Hello,

We are a young company that builds welding cells for tank and vessel shops. Our first customers still weld pipe stubs into upright steel shells by hand. We need a welding robot with redundant axes: a travelling machine that brings a jointed arm to the wall and can choose its stance for each weld. We expect to sell ten a year, and the first must be with a user within a year.

Shells stand on both sides, with the nearest wall 3.5 m from the machine's centreline. Stubs are up to 300 mm across, at heights from 0.5 to 2.4 m, along 2.5 m of wall on each side. The torch must stay within 0.5 mm of the joint. The next stub, up to 1 m away, should be reached in 30 seconds. The tool face is ISO 9409-1-50-4-M6 and must carry 16 kg, torch included.

Everything fixed to the floor must fit a concrete slab of 5 by 2.2 m, which is good for a 9 t machine. The roof is clear to 8.5 m. The shop has 400 V three-phase, air at 6 bar, grinding dust and spatter. We supply the arm's controller, which stands outside the fence.

People work nearby, so no hanging load may fall if current, air or any one part of a drive fails. One person must be able to change the wire spool and service the drives from the floor, with nothing higher than 2.2 m.

Our customers keep machines for decades. We must be able to repair every axis from drawings we own or parts sold on the open market, without depending on another robot maker.

We are aiming at a build cost of about €250,000 each.

Regards

## Design

**Reaching a wall 3.5 m away from a narrow slab**

The work is a small, difficult path in a large space. The torch has to tilt all the way round a 300 mm stub, but that stub may be anywhere along 2.5 m of wall, on either side.

A gantry would be stiff, but its far legs would stand beyond the shells and off the 2.2 m slab. One large arm on a floor track would need more than 3.5 m of reach and would weld near full stretch, where it is least free to tilt. I split the job instead. A five-axis column-and-boom carrier brings a six-axis arm close, and the arm makes the weld. The carrier gives travel, slew, lift, cross and ram motion, so one joint can be welded from several stances.

The boom's length follows from the two-sided layout. Its far corner lies 3,280 mm out and 629 mm behind the column axis, a radius of 3,340 mm. It can therefore slew past both walls with 160 mm to spare. With the forearm level and the carriage fully out, the torch tip reaches 3,886 mm.

**Two vertical axes**

A fixed boom with a long ram could cover the weld heights, but its drives would stay about 4.4 m up, against the 2.2 m service limit. The lift lowers the boom's centre to 2.0 m. With the ram raised and the arm's link level, the spool hub then stands at 1.8 m.

The lift alone would be too slow. It moves at 22.4 mm/s and needs 45 s for a metre. Driving its 22 kN at 80 mm/s would take 1.8 kW before losses. The ram moves only 8 kN, so 80 mm/s takes 0.64 kW. The lift sets the working height and the ram makes the quick moves. The 8.5 m roof allows a one-piece ram, whose top reaches 7.29 m, so I avoid a telescopic joint.

**Holding 22 kN without a counterweight**

A counterweight would add about 2.2 t to an estimated 7.5 t and break the 9 t limit. The lift is geared to hold the load instead: 2.39 N m × 700 / 0.05 m gives 33 kN before losses, rated at 24 kN. The ram is rated at 10.5 kN.

A motor brake is no help if a pinion or gearbox breaks. Spring-applied brakes therefore grip the rails directly: two of 20 kN on the lift and two of 10 kN on the ram. They open at 20 bar, which a 1:4 booster makes from the shop's 6 bar. Loss of air or current closes them.

**Stiffness decides the steel**

Ram, arm and carriage weigh about 10.5 kN. At 2.66 m out they put 28 kN m into the column. At an opening, the 400 mm box with its 620 × 25 mm rail plate has a second moment of about 1.0 × 10⁹ mm⁴, so this load stresses it by 28 × 10⁶ × 310 / 10⁹ = 9 MPa. The boom's own weight brings that to 11 MPa, against a yield of 235 MPa. Stronger steel would bend just as much, so S235 is enough.

With the boom at the top, the same moment tilts the column by 0.6 mrad, which is 1.6 mm of droop at the ram. The boom itself adds 0.24 mm beyond the saddle. This changes as the carriage moves, so a laser seam sensor rides beside the torch and corrects the path.

The ram hangs 478 mm behind the boom's middle, and its 8 kN twists the boom by 3.8 kN m. That calls for a four-walled box, 530 × 300 mm, rather than an open section. Two of the front wall's openings line up with 150 mm holes in the back wall, giving a driver access to the lift brakes' screws.

The boom's own 0.7 t, centred 1.13 m out, adds about 8 kN m. The lift pinion holds the 22 kN 0.33 m to the other side of the column's axis, which adds 7 kN m. Together they push the lift blocks sideways with a pair of about 62 kN over their 690 mm spacing. The block screws pass through clearance holes and would hold this only by friction. Thrust bars on the saddle carry M12 set screws that bear on the blocks' sides.

**Play and twist at the slew**

The slewing ring's teeth lie at a radius of 350 mm and the torch at up to 4.0 m. With one drive, 0.1 mm of tooth play would become 1.1 mm at the torch. Two drives pull against each other and remove that play.

Eleven lines rise through the ring as one bundle, clamped in the deck and again inside the column. The 1,311 mm between clamps spreads 180° of slew to 137° per metre, against the cables' 180° per metre. Energy chains with lids serve the four slides.

**An arm the customer can repair**

A complete bought arm would be quicker, but would tie every repair to its maker. This one uses our own castings and turned parts round catalogue motors and reducers.

A1 and A2 have hollow cycloidal reducers, so the inner lines pass through 44 mm tubes. Their motors sit 90 mm to one side, on a 92:28 spur stage. A3 has a cycloidal reducer with a coaxial motor. A4 to A6 use strain-wave reducers. The 26 mm welding package runs outside the arm.

At full stretch, 16 kg at 1.60 m loads A2 with 251 N m. With the arm's estimated masses the total is about 870 N m, against 920 N m rated. With the load's centre at the tool face, A5 needs 16 × 9.81 × 0.153 = 24 N m of its 44 N m.

Base and turret are cast iron, since A2 does not lift them. Link, elbow housing and wrist fork are A356 aluminium. Steel rings spread the reducer screws' load over the softer link.

**Making ten a year**

Press tools and moulds would not pay back. The carrier is sawn stock and cut plate, welded and stress relieved. The rail seats then lose 0.5 mm to grinding, gearbox seats are finished true to them, and the seats' holes are drilled last. Each rail seat carries that stock, and the gearbox cheeks carry 2 mm.

The arm's castings are poured in sand, with about 1.3 to 2° of draft and usually 4 mm or more of stock on machined faces. Drive hoods and wrist covers are sintered in PA12 without a mould. One 750 W motor type serves travel, both slew drives, lift and cross.

**Assembly and service**

The track is levelled on jack screws, grouted and anchored. Deck, slewing ring and column follow, then the lift rails, saddle and boom. Carriage and ram go on as one unit. Each energy chain is fitted once its slide is in place. The arm is built from its base outward, torch included, and then bolted to the ram. Chain lids open and the ram's clamps are split, so finished leads can be laid in.

**Check against the brief**

- **Wall at 3.5 m, both sides:** met, at 3,886 mm. With the boom square to the walls, the two sides' working stretches are offset by 1.9 m along the track. Slewing it 20 to 25° and turning A1 back brings them opposite each other.
- **Heights and length:** met. With the forearm level the tip reaches 2.72 m, and it can be lowered below 0.5 m. Travel is 2.8 m.
- **300 mm stubs:** to be tested with a full pass.
- **0.5 mm at the joint:** to be tested. It depends on the seam sensor.
- **Next stub in 30 s:** to be tested. At rated speed 1 m takes 13 s along the track and as long on the ram, plus ramps. A move that leaves more than 0.67 m to the lift would miss. The controller uses the ram's 1.7 m first, which leaves the lift only 0.2 m of the 1.9 m between lowest and highest stub.
- **16 kg on the ISO face:** the face is met. The load is to be tested at A2, where the margin is only about 5% with the load's centre at the tool face, and less further out. New brakes of 6.5 kg at the elbow would use it up, so A2 must be sized again before that test.
- **Slab:** met, at 4.5 × 1.92 m. At full travel the moving chain wall overhangs the track's end by 750 mm.
- **Roof:** met, at 7.29 m.
- **9 t:** estimated at 7.5 t, to be weighed.
- **Supplies and outside controller:** met, with 400 V equipment, the air booster and plugs at the arm's base.
- **No falling load:** missed for the arm. Its joints have only their motors' brakes, so a broken gear at A2 or A3 lets the link or forearm swing down, and a broken gear at A4 or belt at A5 the hand and torch. A2 to A5 need spring-applied brakes on the driven side of their gears; their weight eats into A2's 5% margin, so A2 must be sized again. At A3 the cable loop round the reducer, and at A5 the fork's close fit round the hand, leave no room for one, so both joints must be drawn anew. On the lift and ram one failure is covered on paper, with arrest to be tested. One lift rail brake alone gives 20 kN for 22 kN, so a broken drive together with a failed rail brake is not covered. Each lift rail brake must hold the 22 kN alone, with margin. The 522 mm between a rail's two blocks are too short for two of these 270 mm brakes, so a stronger brake must be found, with the air pressure that opens it. A failed brake can lie hidden until the drive breaks, so each is tested singly once a month: with the boom just above its lower stops, the plug of that brake's valve is pulled at the saddle's junction box, and the drive eases the weight onto it. Meanwhile the controller holds the other rail brake and the motor's brake open, since either would take the load and hide a failed one. The arm's new parts hang on the lift too, and its 24 kN rating leaves them only 2 kN, so the lift drive must be checked with their weight.
- **Service below 2.2 m:** met for height while lift and ram run, with the boom drives at 2.0 m and the spool at 1.8 m. Missed if the lift's own drive fails higher up, or the ram's drive with the ram low, since the boom then cannot come down and a platform is needed. Would you accept a railed platform with its own hoist for these repairs, with boom and ram propped first? Met for one person, except at the slew gearboxes, with the hand-cranked lifter that comes with the machine. Unaided it would be missed, since the lift's gearbox weighs 27 kg and needs a hoist, and the 15 kg wire spool is too heavy to lift by hand to 1.8 m. The lifter carries 50 kg, against 33 kg for the gearbox with its motor and pinion. It reaches 2.0 m up and 0.5 m in, since the gearbox hangs that far inside the track's edge even on the side without the floor chain. Missed for the slew gearboxes: their 270 mm pinions cannot pass up through the 160 mm seats, and the deck lies 8 mm below the screws that hold them, too close for a key. The deck needs an access hole 480 mm from the column's axis, over which each pinion can be turned; without it the column must come off.
- **Independent repair:** met by our own drawings and catalogue units, once the reducers' screw circles are matched to their makers' drawings.
- **Dust and spatter:** to be tested. Rail wipers, chain lids and wrist seals serve it.
- **First machine within a year:** to be tested. The only large tooling is casting patterns.
- **€250,000:** not costed. Plain plate, shared drives and mould-free covers serve it; the arm of our own works against it.

Three more limits remain. A stub standing more than 160 mm proud of the wall must be passed with the boom above it. With A4 and A6 at zero, the torch hose meets its fitting at A5 = −73°, so the controller keeps 5° clear of that corner. The inner lines twist hard at A4, so they are loose cores whose life must be tested.

The model that follows doesn't have the changes that are still open: the new brakes on arm and lift, A2's new sizing, the deck's access hole and the matched screw circles of the reducers. These, the lift drive's check and your answer on the platform hold up its release; the lifter and the controller's settings must be ready when the first machine is delivered.

design.py (build123d, millimetres) builds the pieces and their assembly, and ends with product, the parts list, where each made piece names the folder of its shop programs. Part 1 of 6:

FILE: design.py
"""Redundant-axis welding robot: a five-axis column-and-boom carrier with a six-axis arm hung from its ram."""
import functools
import math
from bisect import bisect
from itertools import accumulate

from build123d import *
from build123d.topology import SkipClean


# ---- Track and deck. The origin lies on the floor under the column's axis.
TRACK_FRONT, TRACK_LENGTH, TRACK_TOP, END_T = -1250, 4500, 350, 20
BEAM_X, BEAM_W, BEAM_TOP_T, BEAM_FOOT_T, WEB_T, SIDE_T, SIDE_INSET = 575, 350, 25, 20, 20, 12, 12
SLEEPER_L, SLEEPER_W, SLEEPER_T, SLEEPER_PITCH, SLEEPERS, ANCHOR_X = 1720, 100, 20, 430, 11, 810
ANCHOR_Y, JACK_Y, TRAY_ARM_Y, FEED_BOX_Y = -22, 25, (1540, 2170, 3030), 800
TIE_W, TIE_H, TIE_WALL, TIES, TREAD_T, STRIP_X, STRIP_W, STRIP_T = 100, 140, 6, 6, 4, 260, 50, 10
DECK_W, DECK_FRONT, DECK_BACK, DECK_T = 1320, -750, 810, 40
DECK_RIB_X, DECK_RIB_H, DECK_RIB_T = 240, 160, 20
SKIRT_X, SKIRT_IN, SKIRT_DROP, SKIRT_T = 758, 628, 140, 4
SEAT_D, SEAT_T, RING_BORE, RING_RACE, RING_H, RING_W = 710, 25, 520, 600, 58, 46
RING_TEETH, SLEW_TEETH, RING_OUTER_PCD, RING_INNER_PCD = 140, 52, 644, 560
WELL_D, DECK_PORTS, PORT_D = 200, [(-320, -660), (-130, 710)], 120  # cable ways; the ports lie outside the sweep of the slew drives
DECK_EYES, SLEW_ZERO, SLEW_DRIVE_ANGLES = (420, 440), (-366, 0), (0, 90)  # holes for lifting eyes and for the slew's zero pin, and the second slew drive
COLUMN_BOLT_ANGLES, COLUMN_DOWEL_ANGLES = (0, 30, 70, 90, 110, 150, 180, 210, 240, 270, 300, 330), (195, 345)  # clear of the column's welds
GROUND = 0.5  # what is ground off each seat of a rail, block, rack or ring after welding
EDGE_BREAK = 0.5  # on the cut edges that a hand meets

# ---- Column, shelf and cabinet
FOOT_D, FOOT_T, EAR_X, EAR_W = 780, 40, 610, 260
COLUMN, COLUMN_TOP, COLUMN_T, RAIL_PLATE_W, RAIL_PLATE_T = 400, 5550, 16, 620, 25
OPENING_D, OPENING_TOP, OPENING_PITCH, OPENINGS = 210, 5150, 620, 7
RIB_TOP, RIB_PITCH, RIBS, RIB_W, RIB_T = 5430, 400, 12, 95, 12
SHELF_W, SHELF_FRONT, SHELF_BACK, SHELF_TOP, SHELF_T = 1310, -1000, -400, 840, 25
FRAME_W, FRAME_TOP, FRAME_TUBE, FRAME_WALL = 610, 1520, 40, 4
CABINET_W, CABINET_D, CABINET_H, CABINET_FRONT, CABINET_T = 500, 400, 620, -850, 3
DOOR_X, DOOR_Z, DOOR_LAP, DOOR_GAP, DOOR_FOAM, LOCK_AT, HINGE_Z = (-185, 205), (90, 590), 15, 2, 3, (-130, 340), (200, 480)
CABINET_PORT_Z, ENTRY_D, EARTH_STUD_L = 110, 120, 16
# The lines at the cabinet's back wall and the column's front wall: diameter, x, and height above the port's middle
LINES = {"mains": (20, -15, 30), "control": (8, 0, 12), "stop": (8, 42, 20), "travel": (12, -32, -20), "limit 1": (5, 4, 0), "limit 2": (5, 11, 0),
         "slew": (12, -16, -20), "lift": (12, 0, -20), "cross": (12, 16, -20), "ram": (12, 32, -20), "limits": (8, 44, 0), "source": (16, -44, 0), "cooler": (8, -28, -38), "earth": (5, -10, -42),
         "slew 2": (12, 8, -38), "resistor": (8, 26, -38), "weld bus": (8, -22, -2),
         "harness": (22, 15, 30), "return": (16, -38, 18), "gas": (8, 32, 10), "data": (12, 47, -13), "air": (8, -10, 0)}
CABINET_LINES, COLUMN_LINES = list(LINES)[:17], [*list(LINES)[:6], *list(LINES)[17:]]
FLOOR_LANES = {"return": -46, "mains": -27, "air": -12, "control": -3, "harness": 13, "gas": 29, "stop": 38, "data": 49}  # side by side in the floor chain
# The lines that cross the slew twist as one round bundle between a clamp in the deck and one high in the column: their x and y about the axis
TWIST_LINES = {"harness": (13, 14), "mains": (-12, 14), "return": (-27, -3), "stop": (30, 3), "control": (0, -4), "gas": (18, -6),
               "air": (-11, -10), "limit 1": (0, -16), "limit 2": (8, -20), "data": (24, -20), "travel": (-18, -26)}
TWIST_Z, TWIST_BOW, TWIST_SEAT_D, TWIST_CLAMP_D, TWIST_CLAMP_PCD, TWIST_CLAMP_Z = 1820, 80, 100, 150, 126, (-32, 8)
TWIST_BRACKET_W, TWIST_BRACKET_FRONT = 170, -76
RESISTOR_Z, DRIVER_HOLE_D = 1160, 30
SOURCE_W, SOURCE_D, SOURCE_H, COOLER_H, SOURCE_X, SOURCE_Y = 300, 500, 390, 160, 480, -700

# ---- Saddle, boom, carriage and ram
BOOM_Z, BOOM_TAIL, BOOM_L, BOOM_H, BOOM_D = 4400, -1020, 4300, 530, 300
BOOM_FRONT_T, BOOM_BACK_T, BOOM_T = 12, 15, 10
BOOM_OPENING_D, BOOM_OPENING_X, BOOM_OPENING_PITCH, BOOM_OPENINGS = 240, -720, 500, 8
SADDLE_W, SADDLE_H, SADDLE_R, PLATE_T, CHEEK_D = 1040, 900, 130, 25, 340
CHEEK_STOCK = 2  # milled off the gearbox's seat on each cheek after welding
THRUST_L, THRUST_H, THRUST_T = 110, 25, 20
CARRIAGE_X, CARRIAGE_H, UPRIGHT_X, UPRIGHT_H = (-710, 510), 580, (-240, 160), 900
RAM_X, RAM, RAM_WALL, RAM_TOP, PAD_W, PAD_T = 2510, 300, 10, 5790, 50, 20
ARM_Z, ADAPTER_W, ADAPTER_D, ADAPTER_T, RAM_FLANGE_T = 2755, 550, 480, 25 - 2 * GROUND, 20 - GROUND
CROSS_DRIVE_X = 2820
ADAPTER_DOWELS, BASE_DOWELS = [(0, -210), (0, 210)], [(-140, 140), (140, -140)]
DIAMOND_SHANK, DIAMOND_PRESS, DIAMOND_PLAY, DIAMOND_LAND = 8, 0.03, 0.07, 1.8  # in its hole a diamond pin gives 0.2 each way along the line to the round dowel
REAM_RUNOUT, MARK_D, MARK_DEPTH = 1.5, 3, 1.5
RAM_CAP_T, HAND_HOLE_D = 20, 150
# On the ram's back: the wire spool, and the clamps with the diameter and place of each line
SPOOL_Z, SPOOL_D, SPOOL_W, SPOOL_STAND, SPOOL_BORE, SPOOL_OUTLET = 3300, 320, 130, 55, 50.5, (140, 150)
RAM_CLAMP_X, RAM_CLAMP_Z, RAM_LINE_H, RAM_LINES = -85, (4000, 3600, 3080), 26, {"harness": (22, -27), "data": (12, -6), "welding": (26, 18)}

TRAVEL_RANGE, LIFT_RANGE, CROSS_RANGE, RAM_RANGE = (-400, 2400), (-2400, 600), (-2000, 150), (-800, 900)

# ---- Catalogue sizes of the carrier's bought parts
GUIDE_55 = dict(w=53, h=44, m=14, grip=24, screw=45, block_w=100, block_h=80, block_l=168, under=13, holes=75, block_m=12, block_tap=18, brake_l=270)
GUIDE_35 = dict(w=34, h=29, m=8, grip=17, screw=30, block_w=70, block_h=55, block_l=112, under=7.5, holes=50, block_m=8, block_tap=12, brake_l=190)
GEARBOX_180 = dict(side=180, flange=20, length=165, pilot=160, pcd=215, m=12, shaft=52, spline=(8, 60, 10), journal=80, radial=50, shoulder=44, face=52, end_m=12, washer=(72, 6))
GEARBOX_115 = dict(side=115, flange=12, length=140, pilot=110, pcd=130, m=8, shaft=32, spline=(8, 38, 6), journal=50, radial=18, shoulder=29, face=32, end_m=10, washer=(48, 4))
PILOT_L, PILOT_STOCK = 12, 1.5
SPLINE_PLAY = 0.07  # the ISO 14 sliding fit: splines d10 wide
PILOT_RING_D, PILOT_RING_T = 184, 20
MOTOR_60 = dict(side=60, flange=8, pilot=50, nose=3, pcd=70, m=5, shaft=14, reach=30, key=(5, 2.3))
MOTOR_80 = dict(side=80, flange=8, pilot=70, nose=3, pcd=90, m=6, shaft=19, reach=35, key=(6, 2.8))
MOTOR_130 = dict(side=130, flange=12, pilot=110, nose=3.5, pcd=145, m=8, shaft=19, reach=55, key=(6, 2.8))
BIG_MODULE, BIG_TEETH, SMALL_MODULE, SMALL_TEETH = 5, 20, 3, 24
STOP_L, STOP_W, STOP_H, BUFFER_D, BUFFER_L, BUFFER_Z = 50, 70, 50, 36, 20, 32
BOOSTER_L, BOOSTER_W, BOOSTER_AT = 150, 70, (405, -325)
SENSOR_REACH = 60  # from a slide's striker to each overtravel sensor

# ---- Energy chains and their guides
CHAIN_W, CHAIN_H, CHAIN_PITCH, CHAIN_BAND, CHAIN_LUG, CHAIN_R, FLOOR_CHAIN_R = 245, 45, 65, 16, 11, 170, 260
FLOOR_CHAIN_X, FLOOR_CHAIN_Z, FLOOR_CHAIN_Y = -905, 185, (1350, 1590, -450)  # fixed end, bend, moving end
LIFT_CHAIN_X, LIFT_CHAIN_Z = 455, (3080, 4950, 4050)
BOOM_CHAIN_X, TRAY_END = (875, 760, 2780), 975
RAM_CHAIN_X, RAM_CHAIN_Z, RAM_GUIDE_TOP = 1960, (4720, 5330, 4250), 5390
LIFT_GUIDE_Z, LIFT_GUIDE_W, TRAY_T, TRAY_H, BRACKET_T = (3140, 5150), 320, 3, 90, 5
LIFT_FOOT_Z, LIFT_FOOT_W = (1360, LIFT_GUIDE_Z[0] - 2), 276
LIFT_SCREW_PITCH, LIFT_FOOT_LIP, KEEPER_LAP, KEEPER_X, KEEPER_GAP = 380, 60, 40, 548, 5  # the lip behind the moving run reaches in to KEEPER_X, and clears the tow plate
# Side by side in the lift chain, and in the clamps below it: the diameter and place of each line
LIFT_LINES = {"lift": (12, -88), "cross": (12, -62), "ram": (12, -36), "limits": (8, -12), "air": (8, 2), "harness": (22, 22), "data": (12, 44), "welding": (26, 70)}
RISER_CLAMP_Z, RISER_PEG_D, RISER_PEG_Y = (1440, 1950, 2460, 2970), 6, 50
FLOOR_SHELF_PLAY = 1  # the chain's end slides in between shelf and tow plate, and its run settles on the shelf
CHAIN_SHELF_GAP, BOOM_SHELF_TAB = 20, (240, 50)  # from a shelf's tip to the nearest that the chain's bend comes

# ---- Arm. Its own frame stands upright on its mounting face, x forward; the whole hangs upside down.
A2_X, A2_Z, LINK_L, ELBOW_OFFSET, FOREARM_L, HAND_L = 160, 520, 780, 150, 655, 153
DRAFT, STOCK, RIDGE_STOCK, SEAT_STOCK = 2, 4, 5.8, 11
BASE_FOOT, BASE_FOOT_T, BASE_BOLTS, BASE_R, BASE_WALL, BASE_SEAT = (430, 370), 32, (180, 150), 172, 12, 272
BASE_BOX_X, BASE_BOX_W, BASE_WINDOW_Z = -236, 230, 150
GUARD_R, GUARD_Z, GUARD_T, GUARD_SWEEP = 176, (-28, 56), 1.5, 320
TURRET_R, TURRET_H, CHAMBER, SHOULDER_R, ELBOW_R, SEAT_Y, MOTOR_DEPTH, MOTOR_OFFSET = 174, 61, 46, 127, 93, -50, 75, 90
CYCLOID_100C = dict(od=250, pilot=200, back=18, pcd=228, n=12, m=10, out=170, out_pcd=130, out_n=8, out_m=12, bore=73)
CYCLOID_42N = dict(od=159, pilot=130, back=9, pcd=145, n=12, m=6, out=112, out_pcd=76, out_n=6, out_m=10, bore=34)
PILOT_PLAY, RING_PRESS, JOURNAL_PRESS = 0.12, 0.02, 0.01
TUBE_D, TUBE_BORE, TUBE_Z, TUBE_SEAL = 50, 44, (-57, 68), (62, 7)
GASKET_T, GASKET_SET, LINK_EXIT = 1.5, 1.2, 590
ELBOW_LOOP_Z, ELBOW_LOOP_RUNS, ELBOW_LOOP_END, DRESS_BOW_X = 84, (115, 215), 130, -290  # the inner lines' loop round A3, and the outer lines' bow beyond it
CYCLOID_FLANGE, CYCLOID_OUT, CENTRE_TEETH, INPUT_TEETH, INPUT_MODULE = 30, 55, 92, 28, 1.5
LINK_SEAT, LINK_FLOOR, LINK_COVER, LINK_WALL = 65, 20, -52, 9
LINK_RIB, LINK_RIB_Z, LINK_RIB_SLOPE = [(165, 0, 30), (520, 0, 19)], 52, 30
LINK_HOLE_D = 13.5  # in both hubs; these holes first take the sunk screws that hold the casting for milling
LINK_ROWS = [(-122, -122, 122, -44, 44, 3.5, 0), (12, -121, 121, -44, 44, 3.5, 0), (70, -103, 103, -45, 45, 3.5, 0), (140, -78, 78, -46, 45, 3.5, 0),
             (230, -63, 63, -47, 45, 3.5, 0), (400, -54, 54, -46, 45, 3.5, 0), (590, -54, 54, -44, 44, 3.5, 0), (670, -64, 64, -44, 44, 3.5, 0),
             (730, -84, 84, -44, 44, 3.5, 0), (770, -93, 93, -44, 44, 3.5, 0), (874, -94, 94, -44, 44, 3.5, 0)]
HOUSING_BACK, HOUSING_FRONT, HOUSING_WALL, DRESS_Z = -55, 220, 14, 110
HOUSING_ROWS = [(-63, -60, 60, -60, 106, 3, 0), (-10, -60, 60, -60, 106, 3, 0), (60, -59, 59, -59, 92, 2.7, 0), (160, -59, 59, -59, 64, 2.2, 0),
                (228, -60, 60, -60, 60, 2.1, 0)]
HOSE_Z, TORCH_BEND, TORCH_R, TORCH_NECK, TORCH_NOZZLE, TORCH_PLATE_T = 150, 40, 60, 135, 110, 4
BARREL_D, BARREL_BORE, BARREL_END, SPIGOT_L = 120, 90, 440, 25
WRIST_SCREWS, WRIST_SEAT_X, WRIST_DOWEL = (26, 45), 487, (-52, 0)
DRESS_T, GUIDE_T, RETRACTOR_X, RETRACTOR_Y, HOLDER_H, HOSE_D, HOSE_RING_X = 6, 3, (60, 510), -55, 70, 36, (560, 615)
WRIST_ROWS = [(407, -59, 59, -59, 59, 2.1, 0), (445, -59, 59, -60, 59, 2.1, 0), (475, -56, 56, -73, 62, 2.8, 0), (505, -48, 48, -81.5, 64.5, 4.5, 0),
              (545, -38, 38, -83, 65, 7, 0), (580, -36, 36, -83, 65, 9, 0), (615, -47, 47, -83, 65, 10, 0), (645, -58, 58, -83, 65, 10, 0),
              (713, -59, 59, -83, 65, 10, 0)]
COVER_ROWS = [(493, 30), (540, 30), (580, 30), (615, 41), (645, 51), (707, 52)]  # x, half height
COVER_WALL, COVER_LAND = 2.5, 5  # the rim turns inward as a land for the liquid gasket
FORK_GAP, FORK_ROOT, FAR_CHEEK, NEAR_CHEEK, HAND_D, HAND_FLAT = 84, 565, -78, 60, 80, 32
# Inside the wrist
WAVE_25 = dict(od=110, flange=20, pilot=85, back=12, front=90, front_l=8, out=84, out_l=16, pcd=100, n=8, m=4, out_pcd=66, out_n=8, out_m=6, bore=30)
WAVE_20 = dict(od=93, flange=10, pilot=60, back=7, front=72, front_l=17, out=56, out_l=28, pcd=82, n=6, m=5, out_pcd=32, out_n=8, out_m=6, bore=0)
WAVE_17 = dict(od=79, flange=8, pilot=60, back=3, front=62, front_l=23, out=46, out_l=26, pcd=71, n=6, m=4, out_pcd=27, out_n=6, out_m=5, bore=0)
A4_OFFSET, A4_PINION_TEETH, A4_WHEEL_TEETH, MOTOR_PLATE_T = 60, 48, 72, 10
A5_MOTOR_X, MITRE_X, MITRE_BACK, PULLEY_D, BELT_W, BELT_T = 481, 535, 39, 32, 9, 2.5
DRIVE_TUBE_D, DRIVE_TUBE_BORE, LINER_D, LINER_WALL, LINER_L, LINER_END = 35, 24, 22, 1, 350, 17
LINER_CABLE_D, LINER_CABLE_Y = 9, 5.25
CARTRIDGE_D, CARTRIDGE_FLATS, CARTRIDGE_PLAY = 64, 49, 0.5
SHIM_T, CLAMP_RING_T, SHAFT_FLAT, TOOL_FLANGE_T, HUB_T = 1, 5, 3.5, 12, 6
TOOL_DOWEL_X, HUB_SLOT_L, HUB_SLOT_W, HUB_SLOT_DEPTH = 25, 8, 6.05, 4.5
HAND_FRONT, CARRIER_Z, CARRIER_L, PIN_SEAT, PIN_PRESS, BELT_TAKE_UP = 101, 52, 18, 43, 0.08, 0.4
BOARD_L, BOARD_W, BOARD_HOLES, STANDOFF_L = 120, 80, (55, 35), 10

# ---- ISO metric screws: coarse pitch, ISO 273 medium and coarse clearance holes, ISO 4762 head, key and counterbore
PITCH = {3: 0.5, 4: 0.7, 5: 0.8, 6: 1, 8: 1.25, 10: 1.5, 12: 1.75, 14: 2, 16: 2, 18: 1, 20: 2.5, 32: 1.5}
CLEAR = {3: 3.4, 4: 4.5, 5: 5.5, 6: 6.6, 8: 9, 10: 11, 12: 13.5, 14: 16, 16: 17.5}
CLEAR_COARSE = {5: 5.8, 6: 7}
HEAD = {3: 5.5, 4: 7, 5: 8.5, 6: 10, 8: 13, 10: 16, 12: 18, 14: 21, 16: 24}
KEY = {3: 2.5, 4: 3, 5: 4, 6: 5, 8: 6, 10: 8, 12: 10, 14: 12, 16: 14}
NUT = {4: (7, 3.2), 5: (8, 4.7), 6: (10, 5.2), 8: (13, 6.8), 16: (24, 14.8)}
SPOT = {4: 8, 5: 10, 6: 11, 8: 14, 10: 18, 12: 20, 14: 23, 16: 26}

# ---- Materials and finishes
S235, DC01, C45, IRON, CAST_AL, AL = "mild steel S235", "steel DC01", "steel C45", "cast iron", "aluminium A356", "aluminium 6061-T6"
GEAR_STEEL = "alloy steel 42CrMo4"
GREEN, ORANGE, CYAN, OLIVE = "#2cc40a paint", "#cc6a06 paint", "#22c4c6 paint", "#6f9410 paint"
BLACK, DARK, GREY, LIGHT, WHITE = "#1e1e20 paint", "#38383a paint", "#909090 paint", "#bdbabb paint", "#f4f4f6 paint"
CHAIN_COLOUR, BLACKENED = "#08d2d6 plastic", "blackened steel"


# ======== Sculpted bodies ========
def outline_at(x, y0, y1, z0, z1, n, mid, slope, side):
    """The outline across X at x: y0 to y1 wide at height mid, z0 to z1 high. n: 2 an ellipse, 3 full, 6 nearly square; (above, below) if they differ. Both halves lean in from mid by slope, the draft."""
    y, half, edges = (y0 + y1) / 2, (y1 - y0) / 2, []
    for high, power in zip((z1 - mid, z0 - mid), n if isinstance(n, tuple) else (n, n)):
        if abs(high) < 1e-6:
            edges.append(Edge.make_line((x, y1, mid), (x, y0, mid)))
            continue
        lean = min(slope * abs(high), 0.6 * half)
        turns = [k * math.pi / 400 for k in range(401)]
        rise = [abs(math.sin(t)) ** (2 / power) if 0 < k < 400 else 0 for k, t in enumerate(turns)]
        fine = [Vector(x, y + (half - lean * r) * math.copysign(abs(math.cos(t)) ** (2 / power), math.cos(t)), mid + high * r) for t, r in zip(turns, rise)]
        run = [0, *accumulate((b - a).length for a, b in zip(fine, fine[1:]))]
        spots = [(bisect(run, s := run[-1] * k / 12) - 1, s) for k in range(1, 12)]
        points = [fine[0], *(fine[i] + (fine[i + 1] - fine[i]) * ((s - run[i]) / (run[i + 1] - run[i])) for i, s in spots), fine[-1]]
        ways = [Vector(0, -lean, way * high).normalized() * (run[-1] / 12) for way in (1, -1)]
        edges.append(Edge.make_spline(points, ways, parameters=list(range(13)), scale=False))
    return Wire([edges[side < 0], Edge.make_line((x, y0, mid), (x, y1, mid))] if side else edges)


def rounded(s, depth, how):
    """Rows that close the end s over depth: a "dome", a barrel about "y" or "z" (which narrows at its tip, for draft), or "flat" with an edge of that radius."""
    x, y0, y1, z0, z1, n, mid = s
    y, out = (y0 + y1) / 2, []
    for f in (0.12, 0.2, 0.3, 0.4, 0.5, 0.6, 0.7, 0.8, 0.87, 0.93, 0.97, 0.99, 1):
        fy, fz = {"dome": (f, f), "y": (1, f), "z": (f, 1 - (1 - f) ** 4 * 1.3), "flat": (1, 1)}[how]
        edge = abs(depth) * (1 - f) * (how == "flat")
        out.append((x + depth * (1 - math.sqrt(1 - f * f)), y + (y0 - y) * fy + edge, y + (y1 - y) * fy - edge, mid + (z0 - mid) * fz + edge, mid + (z1 - mid) * fz - edge, n, mid))
    return out


def even(rows):
    """Rows at even steps, on curves that pass through the given ones and never overshoot them: a loft through uneven sections bulges."""
    flat = [(*r[:5], *(r[5] if isinstance(r[5], tuple) else (r[5], r[5])), r[6]) for r in rows]
    steps = [math.hypot(b[0] - a[0], max(abs(v - u) for u, v in zip(a[1:5], b[1:5]))) for a, b in zip(flat, flat[1:])]
    rates = [[(v - u) / h for u, v in zip(a, b)] for a, b, h in zip(flat, flat[1:], steps)]
    slopes = [rates[0], *([2 * p * q / (p + q) if p * q > 0 else 0 for p, q in zip(a, b)] for a, b in zip(rates, rates[1:])), rates[-1]]
    out, count = [], min(max(round(sum(steps) / 15), 20), 40)
    for i in range(count):
        s, k = i * sum(steps) / (count - 1), 0
        while k < len(steps) - 1 and s > steps[k]:
            s, k = s - steps[k], k + 1
        t, h = s / steps[k], steps[k]
        r = [(1 + 2 * t) * (1 - t) ** 2 * a + t * (1 - t) ** 2 * h * p + t * t * (3 - 2 * t) * b + t * t * (t - 1) * h * q for a, b, p, q in zip(flat[k], flat[k + 1], slopes[k], slopes[k + 1])]
        out.append((*r[:5], (r[5], r[6]), r[7]))
    return out


def laid(rows, wall, start, end, past):
    rows = [(*r[:5], r[5] if len(r) > 5 else 2.5, r[6] if len(r) > 6 else (r[3] + r[4]) / 2) for r in rows]
    if wall:
        slope = lambda k, i: (rows[min(k + 1, len(rows) - 1)][i] - rows[max(k - 1, 0)][i]) / (rows[min(k + 1, len(rows) - 1)][0] - rows[max(k - 1, 0)][0])
        rows = [(r[0], *(r[i] + wall * math.hypot(1, slope(k, i)) * (1 if i % 2 else -1) for i in range(1, 5)), *r[5:]) for k, r in enumerate(rows)]
    for way, how in ((1, start), (-1, end)):
        first, rest = (rows[0], rows[1:]) if way > 0 else (rows[-1], rows[-2::-1])
        first = (first[0] + way * (wall if how else -past * bool(wall)), *first[1:])
        rows = ((rounded(first, way * max(how[0] - wall, 1), how[1]) if how else [first]) + rest)[::way]
    return even(rows)


def body(rows, wall=0.0, start=None, end=None, side=0, past=1.0, draft=1.5, at=Plane.XY):
    """A smooth solid along X through rows (x, y0, y1, z0, z1, n, mid); n and mid may be left off; mid = z0 (a flat bottom) is for solid bodies with square or dome ends only.
    start, end: (depth, "dome", "y", "z" or "flat") closes that end inside the first or last x, round or with an edge radius, and the next row lies further in than depth; None cuts it square and leaves it open.
    With wall: the room inside, which runs past an open end. side: 1 or -1 gives only what lies above or below mid; a room then reaches 1 past it, so that a half shell is the one less the other. at: where X, Y and Z lie."""
    rows = [(*r[:6], r[6] - side * bool(wall)) for r in laid(rows, wall, start, end, past)]
    near = [(rows[max(k - 1, 0)], rows[min(k + 1, len(rows) - 1)]) for k in range(len(rows))]
    steep = [min(math.hypot(1, max(abs(b[1] - a[1]), abs(b[2] - a[2])) / (b[0] - a[0])), 4) for a, b in near]
    return Solid.make_loft([at * outline_at(*r, math.tan(math.radians(draft)) * s, side) for r, s in zip(rows, steep)])


# ======== Features ========
PIECES, FEATURES, _features = {}, {}, []
WAYS = {"+X": (1, 0, 0), "-X": (-1, 0, 0), "+Y": (0, 1, 0), "-Y": (0, -1, 0), "+Z": (0, 0, 1), "-Z": (0, 0, -1)}
HERE, FLIP, CUT = Location(), Rot(180, 0, 0), Mode.SUBTRACT
ON, UNDER = (Align.CENTER, Align.CENTER, Align.MIN), (Align.CENTER, Align.CENTER, Align.MAX)


def piece(entry, name=None):
    """Lists a piece under the name of its function, builds it once, and keeps the features that are machined."""
    def listed(make):
        @functools.wraps(make)
        @functools.cache
        def built():
            _features.clear()
            shape = make()
            FEATURES[built.piece] = list(_features)
            PIECES[built.piece] = dict(entry) if "bought" in entry else {"folder": make.__name__[5:], **entry}
            threads = [{"male": f["kind"] == "stud", "d": f["d"], "pitch": PITCH[f["d"]], "from": f["at"].position, "to": (f["at"] * Pos(0, 0, -f["depth"])).position}
                       for f in _features if f["kind"] in ("tap", "stud")]
            if threads and "bought" in entry:
                PIECES[built.piece]["threads"] = threads
            return shape
        built.piece = name or make.__name__[5:].replace("_", " ").capitalize()
        return built
    return listed


def made(material, finish):
    return piece({"material": material, "finish": finish})


def bought(name, finish, grams, **more):
    return piece({"bought": name, "finish": finish, "grams": grams, **more})


def frame(origin, x, z):
    return Plane(origin, x_dir=WAYS[x], z_dir=WAYS[z]).location


def spots(side, level, points=((0, 0),)):
    """Places on the face that looks toward side, z out of the metal; points are the other two coordinates, in the order x, y, z."""
    k = "XYZ".index(side[1])
    return [frame((*p[:k], level, *p[k:]), "+Y" if k == 0 else "+X", side) for p in points]


def spot(side, level, point=(0, 0)):
    return spots(side, level, [point])[0]


def ring(pcd, count, start=0, about=(0, 0)):
    return [(about[0] + pcd / 2 * math.cos(a), about[1] + pcd / 2 * math.sin(a)) for a in (math.radians(start + 360 * k / count) for k in range(count))]


def corners(a, b, about=(0, 0)):
    return [(about[0] + i * a, about[1] + j * b) for i in (-1, 1) for j in (-1, 1)]


def each(frames, places):
    return [f * p for f in (frames if isinstance(frames, list) else [frames]) for p in (places if isinstance(places, list) else [places])]


def box(x0, x1, y0, y1, z0, z1, mode=Mode.ADD):
    with Locations(((x0 + x1) / 2, (y0 + y1) / 2, (z0 + z1) / 2)):
        Box(abs(x1 - x0), abs(y1 - y0), abs(z1 - z0), mode=mode)


def rod(d, z0, z1, at=HERE, mode=Mode.ADD):
    with Locations(*each(at, Pos(0, 0, min(z0, z1)))):
        Cylinder(d / 2, abs(z1 - z0), align=ON, mode=mode)


def plane_across(axis, level):
    return {"X": Plane.YZ.offset(level), "Y": Plane.XZ.offset(-level), "Z": Plane.XY.offset(level)}[axis]


def prism(axis, start, end, points, radius=0, mode=Mode.ADD, taper=0):
    """An outline in the other two coordinates, with rounded corners, extruded along axis."""
    with BuildSketch(plane_across(axis, start)) as outline:
        Polygon(*points, align=None)
        if radius:
            fillet(outline.vertices(), radius)
    way = WAYS["-+"[end > start] + axis]
    face = outline.sketch.face()
    extrude(face if face.normal_at().dot(Vector(way)) > 0 else -face, amount=abs(end - start), taper=taper, mode=mode)


def oblong(a0, a1, b0, b1):
    return [(a0, b0), (a1, b0), (a1, b1), (a0, b1)]


def centred(w, h):
    return oblong(-w / 2, w / 2, -h / 2, h / 2)


def turned(outside, inside=()):
    """A body of revolution about Z from its outside and inside as (diameter, z), both with z rising."""
    inner = list(inside) or [(0, outside[0][1]), (0, outside[-1][1])]
    with BuildSketch(Plane.XZ) as half:
        Polygon(*[(d / 2, z) for d, z in [*outside, *inner[::-1]]], align=None)
    revolve(half.sketch, Axis.Z)
    _features.append(dict(kind="turn", outside=list(outside), inside=list(inside)))


def broken(d, z0, z1, edge=0.5):
    """A plain diameter with both edges chamfered; a negative edge for a bore."""
    return [(d - 2 * edge, z0), (d, z0 + abs(edge)), (d, z1 - abs(edge)), (d - 2 * edge, z1)]


def sawn(axis, length, w, h, wall=0):
    """A length of flat bar or hollow section from 0 along axis; w and h lie along the other two axes, in the order x, y, z."""
    prism(axis, 0, length, centred(w, h), 2 * wall)
    if wall:
        prism(axis, 0, length, centred(w - 2 * wall, h - 2 * wall), wall, CUT)
    _features.append(dict(kind="saw", axis=axis, length=length, w=w, h=h, wall=wall))


def folded(axis, start, end, path, t):
    """A sheet bent at right angles along axis, to an inside radius of its thickness; path is its middle line."""
    with BuildSketch(plane_across(axis, start)) as profile:
        with BuildLine():
            FilletPolyline(*path, radius=1.5 * t)
        trace(line_width=t)
    extrude(profile.sketch, amount=end - start, dir=WAYS["+" + axis])
    _features.append(dict(kind="fold", axis=axis, path=path, t=t))


def hole(kind, places, d, depth, tool=None, **more):
    places = each(HERE, places)
    with SkipClean(), Locations(*places):
        add(tool or Solid.make_cylinder(d / 2, depth, Plane.XY.offset(-depth)), mode=CUT)
    _features.extend(dict(kind=kind, at=p, d=d, depth=depth, **more) for p in places)


def drill(places, d, depth):
    hole("drill", places, d, depth)


def counterbore(places, d, depth):
    hole("counterbore", places, d, depth)


def bore(places, d, depth):
    hole("bore", places, d, depth)


def tap(places, m, depth, through=False):
    """A tapped hole; a blind one is drilled two pitches deeper and ends in the drill's point."""
    core, deep = (m - PITCH[m]) / 2, depth + 2 * PITCH[m]
    hole("tap", places, m, depth, None if through else pointed([(m / 2, 0), (m / 2, depth), (core, depth), (core, deep)]), through=through)


def pointed(steps):
    """The room that a drill leaves, from (radius, depth) down to its point."""
    half = Wire.make_polygon([(r, 0, -z) for r, z in ((0, 0), *steps, (0, steps[-1][1] + 0.6 * steps[-1][0]))])
    return Solid.revolve(Face(half), 360, Axis.Z)


def dowel_hole(places, d, depth):
    """A blind reamed hole."""
    hole("ream", places, d, depth, pointed([(d / 2, 0), (d / 2, depth), (d / 2 - 0.1, depth), (d / 2 - 0.1, depth + REAM_RUNOUT)]), blind=True)


def zero_mark(places):
    """A drilled dot. The two dots of a joint stand in line at its zero"""
    hole("dot", places, MARK_D, MARK_DEPTH, pointed([(MARK_D / 2, 0), (MARK_D / 2, MARK_DEPTH)]))


def grease_port(places, wall):
    """A plugged M8 hole into a gear chamber; grease goes in by one and out by the other"""
    tap(places, 8, min(wall, 14), wall <= 14)
    if wall > 14:
        drill(places, 6, wall)


def ground(places, length, width):
    """A seat that is ground flat after welding; each place lies in the middle of a finished face, x along it."""
    with Locations(*each(HERE, places)):
        Box(length, width, GROUND, align=ON, mode=CUT)
    _features.extend(dict(kind="ground", at=p, length=length, width=width) for p in each(HERE, places))


def break_edges(p, axis, edges):
    """Chamfers cut edges that run square to axis."""
    _features.append(dict(kind="break", square=p.part, axis=axis, edges=edges))
    chamfer(edges, EDGE_BREAK)


def lead_in(place, d, edge=0.6):
    with Locations(*each(HERE, place)):
        Cone(d / 2, d / 2 + edge, edge, align=UNDER, mode=CUT)
    _features.extend(dict(kind="lead", at=p, d=d, depth=edge) for p in each(HERE, place))


def register(place, d, depth):
    """The bore that centres a reducer's pilot of diameter d."""
    bore(place, d + PILOT_PLAY, depth)
    lead_in(place, d + PILOT_PLAY)


def pocket(side, level, extent, radius, depth, kind="pocket"):
    prism(side[1], level, level - depth * sum(WAYS[side]), oblong(*extent), radius, CUT)
    _features.append(dict(kind=kind, at=spot(side, level), corners=[p.position for p in spots(side, level, oblong(*extent))], radius=radius, depth=depth))


def skim(side, level, extent, stock):
    """Faces off what stands up to stock above level."""
    pocket(side, level + stock * sum(WAYS[side]), extent, 0, stock, "skim")


def keyway(d, key, z0, z1):
    """A DIN 6885 keyway in a hub, toward +X."""
    box(0, d / 2 + key[1], -key[0] / 2, key[0] / 2, z0, z1, CUT)
    _features.append(dict(kind="keyway", w=key[0], to=d / 2 + key[1], z=(z0, z1)))


def splines(size, z0, z1, mode=Mode.ADD):
    """ISO 14 straight-sided splines, centred on the bore; the shaft's take the clearance."""
    count, major, w = size["spline"]
    play = 0 if mode == CUT else 1
    with Locations(*[Pos(0, 0, z0) * Rot(0, 0, 360 * k / count) for k in range(count // 2)]):
        Box(major - 0.6 * play, w - SPLINE_PLAY * play, z1 - z0, align=ON, mode=mode)
    _features.append(dict(kind="spline", d=size["shaft"], count=count, major=major, w=w, z=(z0, z1)))


def half_tooth(module, teeth, r, backlash):
    """Half the angle of a 20 degree involute tooth at radius r."""
    involute = lambda a: math.tan(a) - a
    base = module * teeth / 2 * math.cos(math.radians(20))
    return (math.pi * module / 2 - backlash) / (module * teeth) + involute(math.radians(20)) - involute(math.acos(min(base / r, 1)))


def polar(r, angle):
    return r * math.cos(angle), r * math.sin(angle)


def hobbed(module, teeth, z0, z1):
    """Cuts the tooth gaps of a spur gear; a tooth stands on +X."""
    backlash, pitch = 0.05 * module, module * teeth / 2
    root, tip = pitch - 1.25 * module, pitch + 1.05 * module
    low = max(root, pitch * math.cos(math.radians(20)))
    flank = [(r, half_tooth(module, teeth, r, backlash)) for r in (low, (low + tip) / 2, tip)]
    edges, foot = [], flank[0][1] + 0.5 * (low - root) / root
    for k in range(teeth):
        middle, step = k * math.tau / teeth, math.tau / teeth
        at = lambda r, a: Vector(*polar(r, middle + a), z0)
        edges += [Edge.make_three_point_arc(*(at(r, s * a) for r, a in flank)) for s in (-1, 1)]
        edges += [Edge.make_three_point_arc(at(root, s * foot), at(0.7 * root + 0.3 * low, s * (0.28 * foot + 0.72 * flank[0][1])), at(low, s * flank[0][1])) for s in (-1, 1) if low > root]
        edges += [Edge.make_line(at(tip, -flank[2][1]), at(tip, flank[2][1])), Edge.make_line(at(root, foot), at(root, step - foot))]
    with SkipClean():
        add(Solid.extrude(Face(Wire.make_circle(tip + module, Plane.XY.offset(z0)), [Wire(edges)]), (0, 0, z1 - z0)), mode=CUT)
    _features.append(dict(kind="hob", module=module, teeth=teeth, z=(z0, z1), backlash=backlash))


@functools.cache
def screw(m, length, standard="ISO4762"):
    title = {"ISO4762": "Cap screw", "ISO7380": "Button screw", "ISO4026": "Set screw", "ISO4017": "Bolt"}[standard]

    @piece({"bought": f"{standard} M{m}x{length}"}, f"{title} M{m}x{length}")
    def make_screw():
        point = min(0.12 * m, 0.6)
        shank = [(m - 2 * point, -length), (m, point - length), (m, 0)]
        head = {"ISO4762": [(HEAD[m], 0), (HEAD[m], 0.9 * m), (HEAD[m] - 0.2 * m, m)],
                "ISO7380": [(1.8 * m, 0), (1.8 * m, 0.1 * m), (1.4 * m, 0.38 * m), (0.8 * m, 0.55 * m)]}.get(standard, [])
        with BuildPart() as p:
            turned(shank + head)
            top = (shank + head)[-1][1]
            if standard == "ISO4017":
                prism("Z", 0, 0.625 * m, ring(1.5 * m / math.cos(math.pi / 6), 6))
            else:
                key = KEY[m] if standard == "ISO4762" else m / 2
                prism("Z", top - 0.45 * m, top, ring(key / math.cos(math.pi / 6), 6), mode=CUT)
        return p.part
    return make_screw


@functools.cache
def nut(m):
    flats, height = NUT[m]

    @piece({"bought": f"ISO4032 M{m}"}, f"Nut M{m}")
    def make_nut():
        with BuildPart() as p:
            prism("Z", 0, height, ring(flats / math.cos(math.pi / 6), 6))
            rod(m, 0, height, mode=CUT)
        return p.part
    return make_nut


@functools.cache
def dowel(d, length):
    @piece({"bought": f"ISO2338 {d}x{length}"}, f"Dowel {d}x{length}")
    def make_dowel():
        with BuildPart() as p:
            turned(broken(d, 0, length, d / 10))
        return p.part
    return make_dowel


@bought("shouldered diamond locating pin, hardened and ground, relieved head 12 d9 x 20, shank 8 s6 x 20", "steel", 20)
def make_diamond_pin():
    """Its head bears on two lands, toward +Y and -Y, and is relieved toward X, where the round dowel stands"""
    d, seat, shank, length, land = 12, DIAMOND_SHANK + DIAMOND_PRESS, 20, 40, DIAMOND_LAND / 2
    with BuildPart() as p:
        turned([*broken(seat, 0, shank)[:2], (seat, shank), (d - DIAMOND_PLAY, shank), *broken(d - DIAMOND_PLAY, shank, length, d / 10)[2:]])
        tip = math.sqrt((d - DIAMOND_PLAY) ** 2 / 4 - land ** 2)
        for s in (-1, 1):
            prism("Z", shank, length, [(s * x, y) for x, y in ((land, d), (land, tip), (0.45 * d, 0), (land, -tip), (land, -d), (d, -d), (d, d))], mode=CUT)
    return p.part


@functools.cache
def grommet(d, wall):
    @piece({"bought": f"open grommet {d} for a wall of {wall}", "finish": "black rubber", "material": "rubber EPDM", "grams": round(d * (wall + 10) / 95)}, f"Grommet {d}x{wall}")
    def make_grommet():
        with BuildPart() as p:
            turned([(d - 1, -wall - 3), (d + 1.2, -wall), (d - 0.2, -wall), (d - 0.2, 0), (d + 10, 0), (d + 7, 3)], broken(d - 6, -wall - 3, 3, -1))
        return p.part
    return make_grommet


class Bolts:
    """A set of like screws: where their heads bear, and how much they clamp. Both pieces take their holes from it."""

    def __init__(self, m, length, grip, places, standard="ISO4762"):
        self.m, self.length, self.grip, self.places, self.make = m, length, grip, each(HERE, places), screw(m, length, standard)

    def seen_from(self, origin, down=0):
        return each(origin.inverse(), each(self.places, Pos(0, 0, -down)))

    def clear(self, origin=HERE, sunk=0, down=0, depth=None, sizes=CLEAR):
        if sunk:
            counterbore(self.seen_from(origin, -sunk), SPOT[self.m], sunk)
        drill(self.seen_from(origin, down), sizes[self.m], depth or self.grip - down)

    def through(self, origin, sheet, sizes=CLEAR):
        """Clearance holes in a sheet that is too thin to tap."""
        self.clear(origin, down=self.grip, depth=sheet, sizes=sizes)

    def tap(self, origin=HERE, through=0):
        tap(self.seen_from(origin, self.grip), self.m, through or self.length - self.grip + math.ceil(1.6 * PITCH[self.m]), bool(through))


@functools.cache
def parallel_key(w, h, length):
    @piece({"bought": f"parallel key DIN 6885 A {w} x {h} x {length}", "finish": "steel", "material": C45, "grams": round(w * h * length / 135, 1)}, f"Key {w}x{h}x{length}")
    def make_key():
        with BuildPart() as p:
            with BuildSketch():
                SlotOverall(length - 0.2, w - 0.02)
            extrude(amount=h)
        return p.part
    return make_key


class Key:
    """A parallel key at z on the +X side of a shaft of diameter d, sunk by depth. Shaft and hub take their grooves from it."""

    def __init__(self, d, z, w, h, length, depth):
        self.d, self.z, self.w, self.length, self.depth, self.make = d, z, w, length, depth, parallel_key(w, h, length)
        self.at, self.way = frame((d / 2 - depth, 0, z), "+Z", "+X"), (w, h - depth + 0.3)

    def seat(self):
        extent = (-self.w / 2, self.w / 2, self.z - self.length / 2, self.z + self.length / 2)
        with BuildSketch(Plane(self.at)) as slot:
            SlotOverall(self.length, self.w)
        extrude(slot.sketch, amount=self.depth, mode=CUT)
        _features.append(dict(kind="slot", at=spot("+X", self.d / 2), corners=[p.position for p in spots("+X", self.d / 2, oblong(*extent))], radius=self.w / 2, depth=self.depth))


# ======== Bought units that come in several sizes ========
def motor_case(size, length):
    """An AC servo motor with brake and encoder. Its flange lies on z = 0, its shaft points to -z and its plug to +x."""
    side, relief = size["side"], HEAD[size["m"]] + 4
    with BuildPart() as p:
        prism("Z", 0, 0.8 * length, centred(side, side), side / 10)
        at = size["pcd"] / 2 / math.sqrt(2) - relief / 2
        for i, j in corners(1, 1):
            box(i * at, i * side, j * at, j * side, size["flange"], length, CUT)
        turned([(0.8 * side - 8, 0.8 * length), (0.8 * side - 8, length - 4), (0.8 * side - 16, length)])
        rod(size["pilot"], -size["nose"], 0)
        box(0, side / 2 + 8, -side / 6, side / 6, 0.62 * length, 0.8 * length)
        rod(size["shaft"] + 1.1, -size["nose"], 0.92 * length + 0.5, mode=CUT)
        rod(side / 2 + 1, 0.12 * length - 0.5, 0.75 * length + 0.5, mode=CUT)
        rod(side / 3 + 1, 0.86 * length - 0.5, 0.88 * length + 0.5, mode=CUT)
        drill(spots("+Z", size["flange"], ring(size["pcd"], 4, 45)), CLEAR[size["m"]], size["flange"])
    return p.part


def motor_rotor(size, length):
    """Its shaft, with magnets, brake disc and encoder disc."""
    with BuildPart() as p:
        turned([*broken(size["shaft"] - 0.02, -size["reach"], 0)[:2], (size["shaft"] - 0.02, -size["nose"]), (size["shaft"] + 1, -size["nose"]), (size["shaft"] + 1, 0.92 * length)])
        rod(size["side"] / 2, 0.12 * length, 0.58 * length)
        rod(size["side"] / 2, 0.71 * length, 0.75 * length)
        rod(size["side"] / 3, 0.86 * length, 0.88 * length)
        w, h = size["key"]
        box(0, size["shaft"] / 2 + h - 0.3, 0.01 - w / 2, w / 2 - 0.01, 2 - size["reach"], -0.35 * size["reach"])
    return p.part


def motor_bolts(size, place, length):
    return Bolts(size["m"], length, size["flange"], each(place, spots("+Z", size["flange"], ring(size["pcd"], 4, 45))))


def bearing(number, d, od, width, grams=None):
    """The inner and the outer ring of a sealed ball bearing; one that is ordered from outside states its mass."""
    split = d + 0.32 * (od - d)

    def entry(share):
        if grams:
            return {"bought": f"sealed deep-groove ball bearing {number}, {d} x {od} x {width}", "finish": "steel", "grams": round(share * grams)}
        return {"bought": f"BEARING {number}"}

    @piece(entry(0.3), f"Inner ring {number}")
    def make_inner_ring():
        with BuildPart() as p:
            turned([(split, 0), (split, width)], [(d, 0), (d, width)])
        return p.part

    @piece(entry(0.7), f"Outer ring {number}")
    def make_outer_ring():
        with BuildPart() as p:
            turned(broken(od, 0, width, 0.3), [(split + 0.2, 0), (split + 0.2, width)])
        return p.part
    return make_inner_ring, make_outer_ring


# ======== Carrier: frames and screws ========
def plate_gap(guide):
    return guide["block_h"] - 2 * GROUND

class Slide:
    """Two profile rails, four blocks, stops and sensors. at lies on the rails' plate under the blocks' middle, x along the travel."""

    def __init__(self, at, guide, gauge, span, rail, travel, striker, stop_level=0):
        start, length, pitch = rail
        self.guide, self.length, self.pitch, gap = guide, length, pitch, plate_gap(guide)
        self.rails = [at * Pos(start, s * gauge / 2, -GROUND) for s in (-1, 1)]
        self.blocks = [at * Pos(x, y, -GROUND) for x, y in corners(span / 2, gauge / 2)]
        self.middles = [at * Pos(0, s * gauge / 2, -GROUND) for s in (-1, 1)]
        self.run_on = start + length + span / 2 + guide["block_l"]
        self.rail_bolts = rail_bolts(guide, length, pitch, self.rails)
        reach = STOP_L + BUFFER_L
        self.stops = [at * Pos(striker[0] + travel[0] - reach, striker[1], stop_level), at * Pos(striker[0] + travel[1] + reach, striker[1], stop_level) * Rot(0, 0, 180)]
        self.buffers = each(self.stops, spot("+X", STOP_L / 2, (0, BUFFER_Z)))
        self.striker = at * Pos(*striker, gap) * FLIP
        self.stop_bolts, self.striker_bolts = stop_bolts(self.stops), stop_bolts(self.striker)
        self.sensor_holes = [at * Pos(striker[0] + s * SENSOR_REACH, striker[1], gap) * FLIP for s in (-1, 1)]
        self.sensors = each(self.sensor_holes, Pos(0, 0, gap - stop_level - STOP_H - 3) * FLIP)

    def block_bolts(self, t, places=None):
        g, grip = self.guide, t - GROUND
        return Bolts(g["block_m"], t + 5 * (g["block_tap"] // 5), grip, each(places or self.blocks, spots("+Z", g["block_h"] + grip, corners(g["holes"] / 2, g["holes"] / 2))))

    def rail_seats(self, origin, rails=None):
        ground(each(origin.inverse(), each(rails or self.rails, Pos(self.length / 2, 0, 0))), self.length + 40, self.guide["w"] + 4)

    def block_seats(self, origin, length):
        ground(each(origin.inverse(), each(self.middles, Pos(0, 0, self.guide["block_h"]) * FLIP)), length, self.guide["block_w"] + 1)


class Drive:
    """A servo motor, a planetary gearbox and a pinion. at lies on the gearbox's flange, z toward the motor, x toward the rack."""

    def __init__(self, at, size, plug=0):
        self.at, self.size = at, size
        self.shaft = at * Pos(0, 0, size["length"])
        self.motor = self.shaft * Rot(0, 0, plug)
        self.pinion = at * Pos(0, 0, -size["shoulder"] - size["face"])
        self.washer = self.pinion * FLIP
        self.bolts = Bolts(size["m"], 5 * round((size["flange"] + 1.6 * size["m"]) / 5), size["flange"], each(at, spots("+Z", size["flange"], ring(size["pcd"], 4, 45))))
        self.motor_bolts = motor_bolts(MOTOR_80, self.shaft, 20)
        self.end_bolt = Bolts(size["end_m"], 25, size["washer"][1], self.washer * Pos(0, 0, size["washer"][1]))
        self.hood = at * Rot(0, 0, plug)
        self.hood_bolts = Bolts(5, 16, 6, each(self.hood, spots("+Z", 6, [(0, -108), (0, 108)])))


def rail_bolts(guide, length, pitch, places):
    count = round(length / pitch)
    return Bolts(guide["m"], guide["screw"], guide["grip"], each(places, spots("+Z", guide["grip"], [(length / 2 + (k - (count - 1) / 2) * pitch, 0) for k in range(count)])))


def rack_bolts(module, teeth, place):
    m, length, grip, y = (12, 55, 37, -27) if module == BIG_MODULE else (8, 35, 21, -16)
    run = teeth * math.pi * module
    count = round(run / 250)
    return Bolts(m, length, grip, each(place, spots("+Z", grip, [(run / 2 + (k - (count - 1) / 2) * 250, y) for k in range(count)])))


def stop_bolts(places):
    return Bolts(10, 50, 36, each(places, spots("+Z", 36, [(0, -22), (0, 22)])))


def rack_place(drive, module, teeth, before):
    """The rack's frame, with the gap that is so many teeth from its start at the pinion."""
    return drive.pinion * Pos(module * teeth / 2, 0, 1 + GROUND) * Rot(0, 0, 90) * Pos(-before * math.pi * module, 0, 0)


BEAM_L, BEAM_Y = TRACK_LENGTH - 2 * END_T, TRACK_FRONT + END_T
WEB_Z, WEB_H = SLEEPER_T + BEAM_FOOT_T, TRACK_TOP - BEAM_TOP_T - SLEEPER_T - BEAM_FOOT_T
SIDE_X = BEAM_W / 2 - SIDE_INSET - SIDE_T / 2
TIE_L, TIE_Z = 2 * (BEAM_X - BEAM_W / 2 + SIDE_INSET), WEB_Z
BEAMS = [Pos(s * BEAM_X, BEAM_Y, 0) for s in (-1, 1)]
BEAM_TOPS = each(BEAMS, Pos(0, 0, TRACK_TOP))
SLEEPER_PLACES = [Pos(-SLEEPER_L / 2, TRACK_FRONT + 100 + k * SLEEPER_PITCH, SLEEPER_T / 2) for k in range(SLEEPERS)]
ANCHORS = spots("+Z", SLEEPER_T / 2, [(SLEEPER_L / 2 + s * ANCHOR_X, ANCHOR_Y) for s in (-1, 1)])
# The jack screws level the track, which is then grouted and anchored; they are drawn run back
JACK_SCREWS = Bolts(16, 35, 35 - SLEEPER_T, spots("+Z", 35 - SLEEPER_T / 2, [(SLEEPER_L / 2 + s * ANCHOR_X, JACK_Y) for s in (-1, 1)]), "ISO4017")

DECK_Z = TRACK_TOP + plate_gap(GUIDE_55) + DECK_T
FOOT_Z = DECK_Z + SEAT_T + RING_H + FOOT_T - 2 * GROUND
SADDLE_Y = COLUMN / 2 + RAIL_PLATE_T + plate_gap(GUIDE_55)
BOOM_Y = SADDLE_Y + PLATE_T
CARRIAGE_Y = BOOM_Y + BOOM_D + plate_gap(GUIDE_35)
PAD_Y = CARRIAGE_Y + 2 * PLATE_T + plate_gap(GUIDE_35)
RAM_Y, RAM_Z = PAD_Y + PAD_T + RAM / 2, ARM_Z + ADAPTER_T + RAM_FLANGE_T
COLUMN_L, RAM_L = COLUMN_TOP - FOOT_Z, RAM_TOP - RAM_Z

DECK, SLEW_RING, FOOT, SHELF = Pos(0, 0, DECK_Z), Pos(0, 0, DECK_Z + SEAT_T - GROUND), Pos(0, 0, FOOT_Z), Pos(0, 0, SHELF_TOP)
SADDLE, BOOM, BOOM_BACK = Pos(0, SADDLE_Y, BOOM_Z), Pos(0, BOOM_Y, BOOM_Z), Pos(0, BOOM_Y + BOOM_D, BOOM_Z)
BOOM_TOP = BOOM * Pos(0, 0, BOOM_H / 2)
CARRIAGE, UPRIGHT = Pos(RAM_X, CARRIAGE_Y, BOOM_Z), Pos(RAM_X, CARRIAGE_Y + PLATE_T, BOOM_Z)
RAM_FOOT, ADAPTER = Pos(RAM_X, RAM_Y, RAM_Z), Pos(RAM_X, RAM_Y, ARM_Z)
SPOOL = RAM_FOOT * spot("+Y", RAM / 2, (0, SPOOL_Z - RAM_Z))
SPOOL_WASHER = SPOOL * Pos(0, 0, SPOOL_STAND + SPOOL_W)
SPINDLE_BOLTS, SPOOL_BOLT = Bolts(8, 20, 8, each(SPOOL, spots("+Z", 8, corners(22, 65)))), Bolts(12, 25, 6, SPOOL_WASHER * Pos(0, 0, 6))
RAM_CLAMPS = each(RAM_FOOT, spots("+Y", RAM / 2, [(RAM_CLAMP_X, z - RAM_Z) for z in RAM_CLAMP_Z]))
RAM_CLAMP_HOLES = spots("+Z", 6, [(0, -22), (0, 22)])
RAM_CLAMP_BOLTS = Bolts(6, 16, 6, each(RAM_CLAMPS, RAM_CLAMP_HOLES), "ISO7380")

TRAVEL = Slide(frame((0, 0, TRACK_TOP), "+Y", "+Z"), GUIDE_55, 2 * BEAM_X, 1320, (-1180, 4400, 120), TRAVEL_RANGE, (640, -465))
LIFT = Slide(frame((0, COLUMN / 2 + RAIL_PLATE_T, BOOM_Z), "+Z", "+Y"), GUIDE_55, 516, 690, (-2880, 4020, 60), LIFT_RANGE, (-370, 145))
CROSS = Slide(frame((RAM_X, BOOM_Y + BOOM_D, BOOM_Z), "+X", "+Y"), GUIDE_35, 400, 740, (-2480, 3120, 80), CROSS_RANGE, (-540, 105))
RAM_SLIDE = Slide(frame((RAM_X, PAD_Y, BOOM_Z), "+Z", "-Y"), GUIDE_35, 200, 740, (-1580, 2960, 80), (-RAM_RANGE[1], -RAM_RANGE[0]), (-370, 0), -PAD_T)
TRAVEL_BLOCK_BOLTS = TRAVEL.block_bolts(DECK_T)
LIFT_BLOCK_BOLTS, CROSS_BLOCK_BOLTS, RAM_BLOCK_BOLTS = (s.block_bolts(PLATE_T) for s in (LIFT, CROSS, RAM_SLIDE))
LIFT_BRAKE_BOLTS, RAM_BRAKE_BOLTS = (s.block_bolts(PLATE_T, s.middles) for s in (LIFT, RAM_SLIDE))
THRUST_BARS = [block * Pos(-THRUST_L / 2, 0, GUIDE_55["block_h"] - GROUND - THRUST_H / 2) * spot("-Y" if block.position.Z > BOOM_Z else "+Y", 0) * Pos(0, 0, GUIDE_55["block_w"] / 2 + 1 + THRUST_T / 2)
               for block in LIFT.blocks]
THRUST_SCREWS = Bolts(12, 20, -1, each(THRUST_BARS, spots("+Z", THRUST_T / 2 - 1, [(20, 0), (THRUST_L - 20, 0)])), "ISO4026")

LIFT_CHEEK_X, RAM_CHEEK_X = 2 * GROUND - RAIL_PLATE_W / 2 - 95, 2 * GROUND + RAM_X - RAM / 2 - PAD_T - 60
TRAVEL_DRIVE = Drive(frame((-355, 690, DECK_Z), "-X", "+Z"), GEARBOX_180, 180)
# The two slew drives pull against each other with a third of their rated torque, and their brakes keep that strain: the teeth have no play.
SLEW_DRIVES = [Drive(Rot(0, 0, a) * frame((BIG_MODULE * (RING_TEETH + SLEW_TEETH) / 2, 0, FOOT_Z), "-X", "+Z"), GEARBOX_180) for a in SLEW_DRIVE_ANGLES]
LIFT_DRIVE = Drive(frame((LIFT_CHEEK_X, (COLUMN + RAIL_PLATE_T) / 2 - 77, BOOM_Z - 20), "+Y", "-X"), GEARBOX_180)
CROSS_DRIVE = Drive(frame((CROSS_DRIVE_X, CARRIAGE_Y + PLATE_T, BOOM_Z), "+Z", "+Y"), GEARBOX_115, 180)
RAM_DRIVE = Drive(frame((RAM_CHEEK_X, PAD_Y + 20, BOOM_Z), "+Y", "-X"), GEARBOX_115)
TRAVEL_TEETH, LIFT_TEETH, CROSS_TEETH, RAM_TEETH = 190, 255, 256, 292
TRAVEL_RACK, LIFT_RACK = rack_place(TRAVEL_DRIVE, BIG_MODULE, BIG_TEETH, 159), rack_place(LIFT_DRIVE, BIG_MODULE, BIG_TEETH, 72)
CROSS_RACK, RAM_RACK = rack_place(CROSS_DRIVE, SMALL_MODULE, SMALL_TEETH, 226), rack_place(RAM_DRIVE, SMALL_MODULE, SMALL_TEETH, 146)
TRAVEL_RACK_BOLTS, LIFT_RACK_BOLTS = rack_bolts(BIG_MODULE, TRAVEL_TEETH, TRAVEL_RACK), rack_bolts(BIG_MODULE, LIFT_TEETH, LIFT_RACK)
CROSS_RACK_BOLTS, RAM_RACK_BOLTS = rack_bolts(SMALL_MODULE, CROSS_TEETH, CROSS_RACK), rack_bolts(SMALL_MODULE, RAM_TEETH, RAM_RACK)
LIFT_CHEEK, RAM_CHEEK = SADDLE * Pos(LIFT_CHEEK_X - CHEEK_STOCK, 0, 0), Pos(RAM_CHEEK_X - CHEEK_STOCK, CARRIAGE_Y + 2 * PLATE_T, BOOM_Z)

RING_BOLTS = Bolts(16, 50, 29, each(SLEW_RING, spots("+Z", 29, ring(RING_OUTER_PCD, 16))))
COLUMN_BOLTS = Bolts(16, 70, FOOT_T - GROUND, each(FOOT, spots("+Z", 0, [polar(RING_INNER_PCD / 2, math.radians(a)) for a in COLUMN_BOLT_ANGLES])))
COLUMN_DOWELS = [polar(RING_INNER_PCD / 2, math.radians(a)) for a in COLUMN_DOWEL_ANGLES]
COLUMN_PINS = each(SLEW_RING, spots("+Z", RING_H - 20, COLUMN_DOWELS))
ADAPTER_PINS = [ADAPTER * Pos(x, y, ADAPTER_T - sunk) * Rot(0, 0, 90) for (x, y), sunk in zip(ADAPTER_DOWELS, (22, 20))]
TWIST_CLAMPS = [DECK, Pos(0, 0, TWIST_Z)]
TWIST_BOLTS = [Bolts(8, 20, TWIST_CLAMP_Z[1], each(at, spots("+Z", TWIST_CLAMP_Z[1], ring(TWIST_CLAMP_PCD, 4, 45)))) for at in TWIST_CLAMPS]
SKIRTS = [DECK * Pos(0, (DECK_FRONT + DECK_BACK) / 2, 0) * Rot(0, 0, a) for a in (0, 180)]
SKIRT_BOLTS = Bolts(6, 16, SKIRT_T, each(SKIRTS, spots("+Z", SKIRT_T, [(DECK_W / 2 - 16, y) for y in (-520, -175, 175, 520)])), "ISO7380")
ADAPTER_BOLTS = Bolts(16, 130, ADAPTER_T + RAM_FLANGE_T, each(ADAPTER, spots("-Z", 0, corners(ADAPTER_W / 2 - 30, ADAPTER_D / 2 - 30))), "ISO4017")

# A chain's frame lies under its fixed run where the bend begins: x toward the bend, z toward the moving run.
FLOOR_CHAIN = frame((FLOOR_CHAIN_X, FLOOR_CHAIN_Y[1], FLOOR_CHAIN_Z), "+Y", "+Z")
LIFT_CHAIN = frame((LIFT_CHAIN_X, SADDLE_Y - BRACKET_T - 2 * CHAIN_R, LIFT_CHAIN_Z[1]), "+Z", "+Y")
BOOM_CHAIN = frame((BOOM_CHAIN_X[1], BOOM_Y + BOOM_D / 2, BOOM_Z + BOOM_H / 2 + TRAY_T), "-X", "+Z")
RAM_CHAIN = frame((RAM_CHAIN_X, CARRIAGE_Y + PLATE_T + TRAY_T, RAM_CHAIN_Z[1]), "+Z", "+Y")
CHAINS = {"floor": (FLOOR_CHAIN, FLOOR_CHAIN_Y, FLOOR_CHAIN_R), "lift": (LIFT_CHAIN, LIFT_CHAIN_Z, CHAIN_R),
          "boom": (BOOM_CHAIN, BOOM_CHAIN_X, CHAIN_R), "ram": (RAM_CHAIN, RAM_CHAIN_Z, CHAIN_R)}
BAND_Y = (CHAIN_W - CHAIN_BAND) / 2
FIXED_END = {k: Bolts(5, 20, CHAIN_LUG, each(at, spots("+Z", CHAIN_LUG, [(20 - abs(s[1] - s[0]), y) for y in (-BAND_Y, BAND_Y)]))) for k, (at, s, r) in CHAINS.items()}
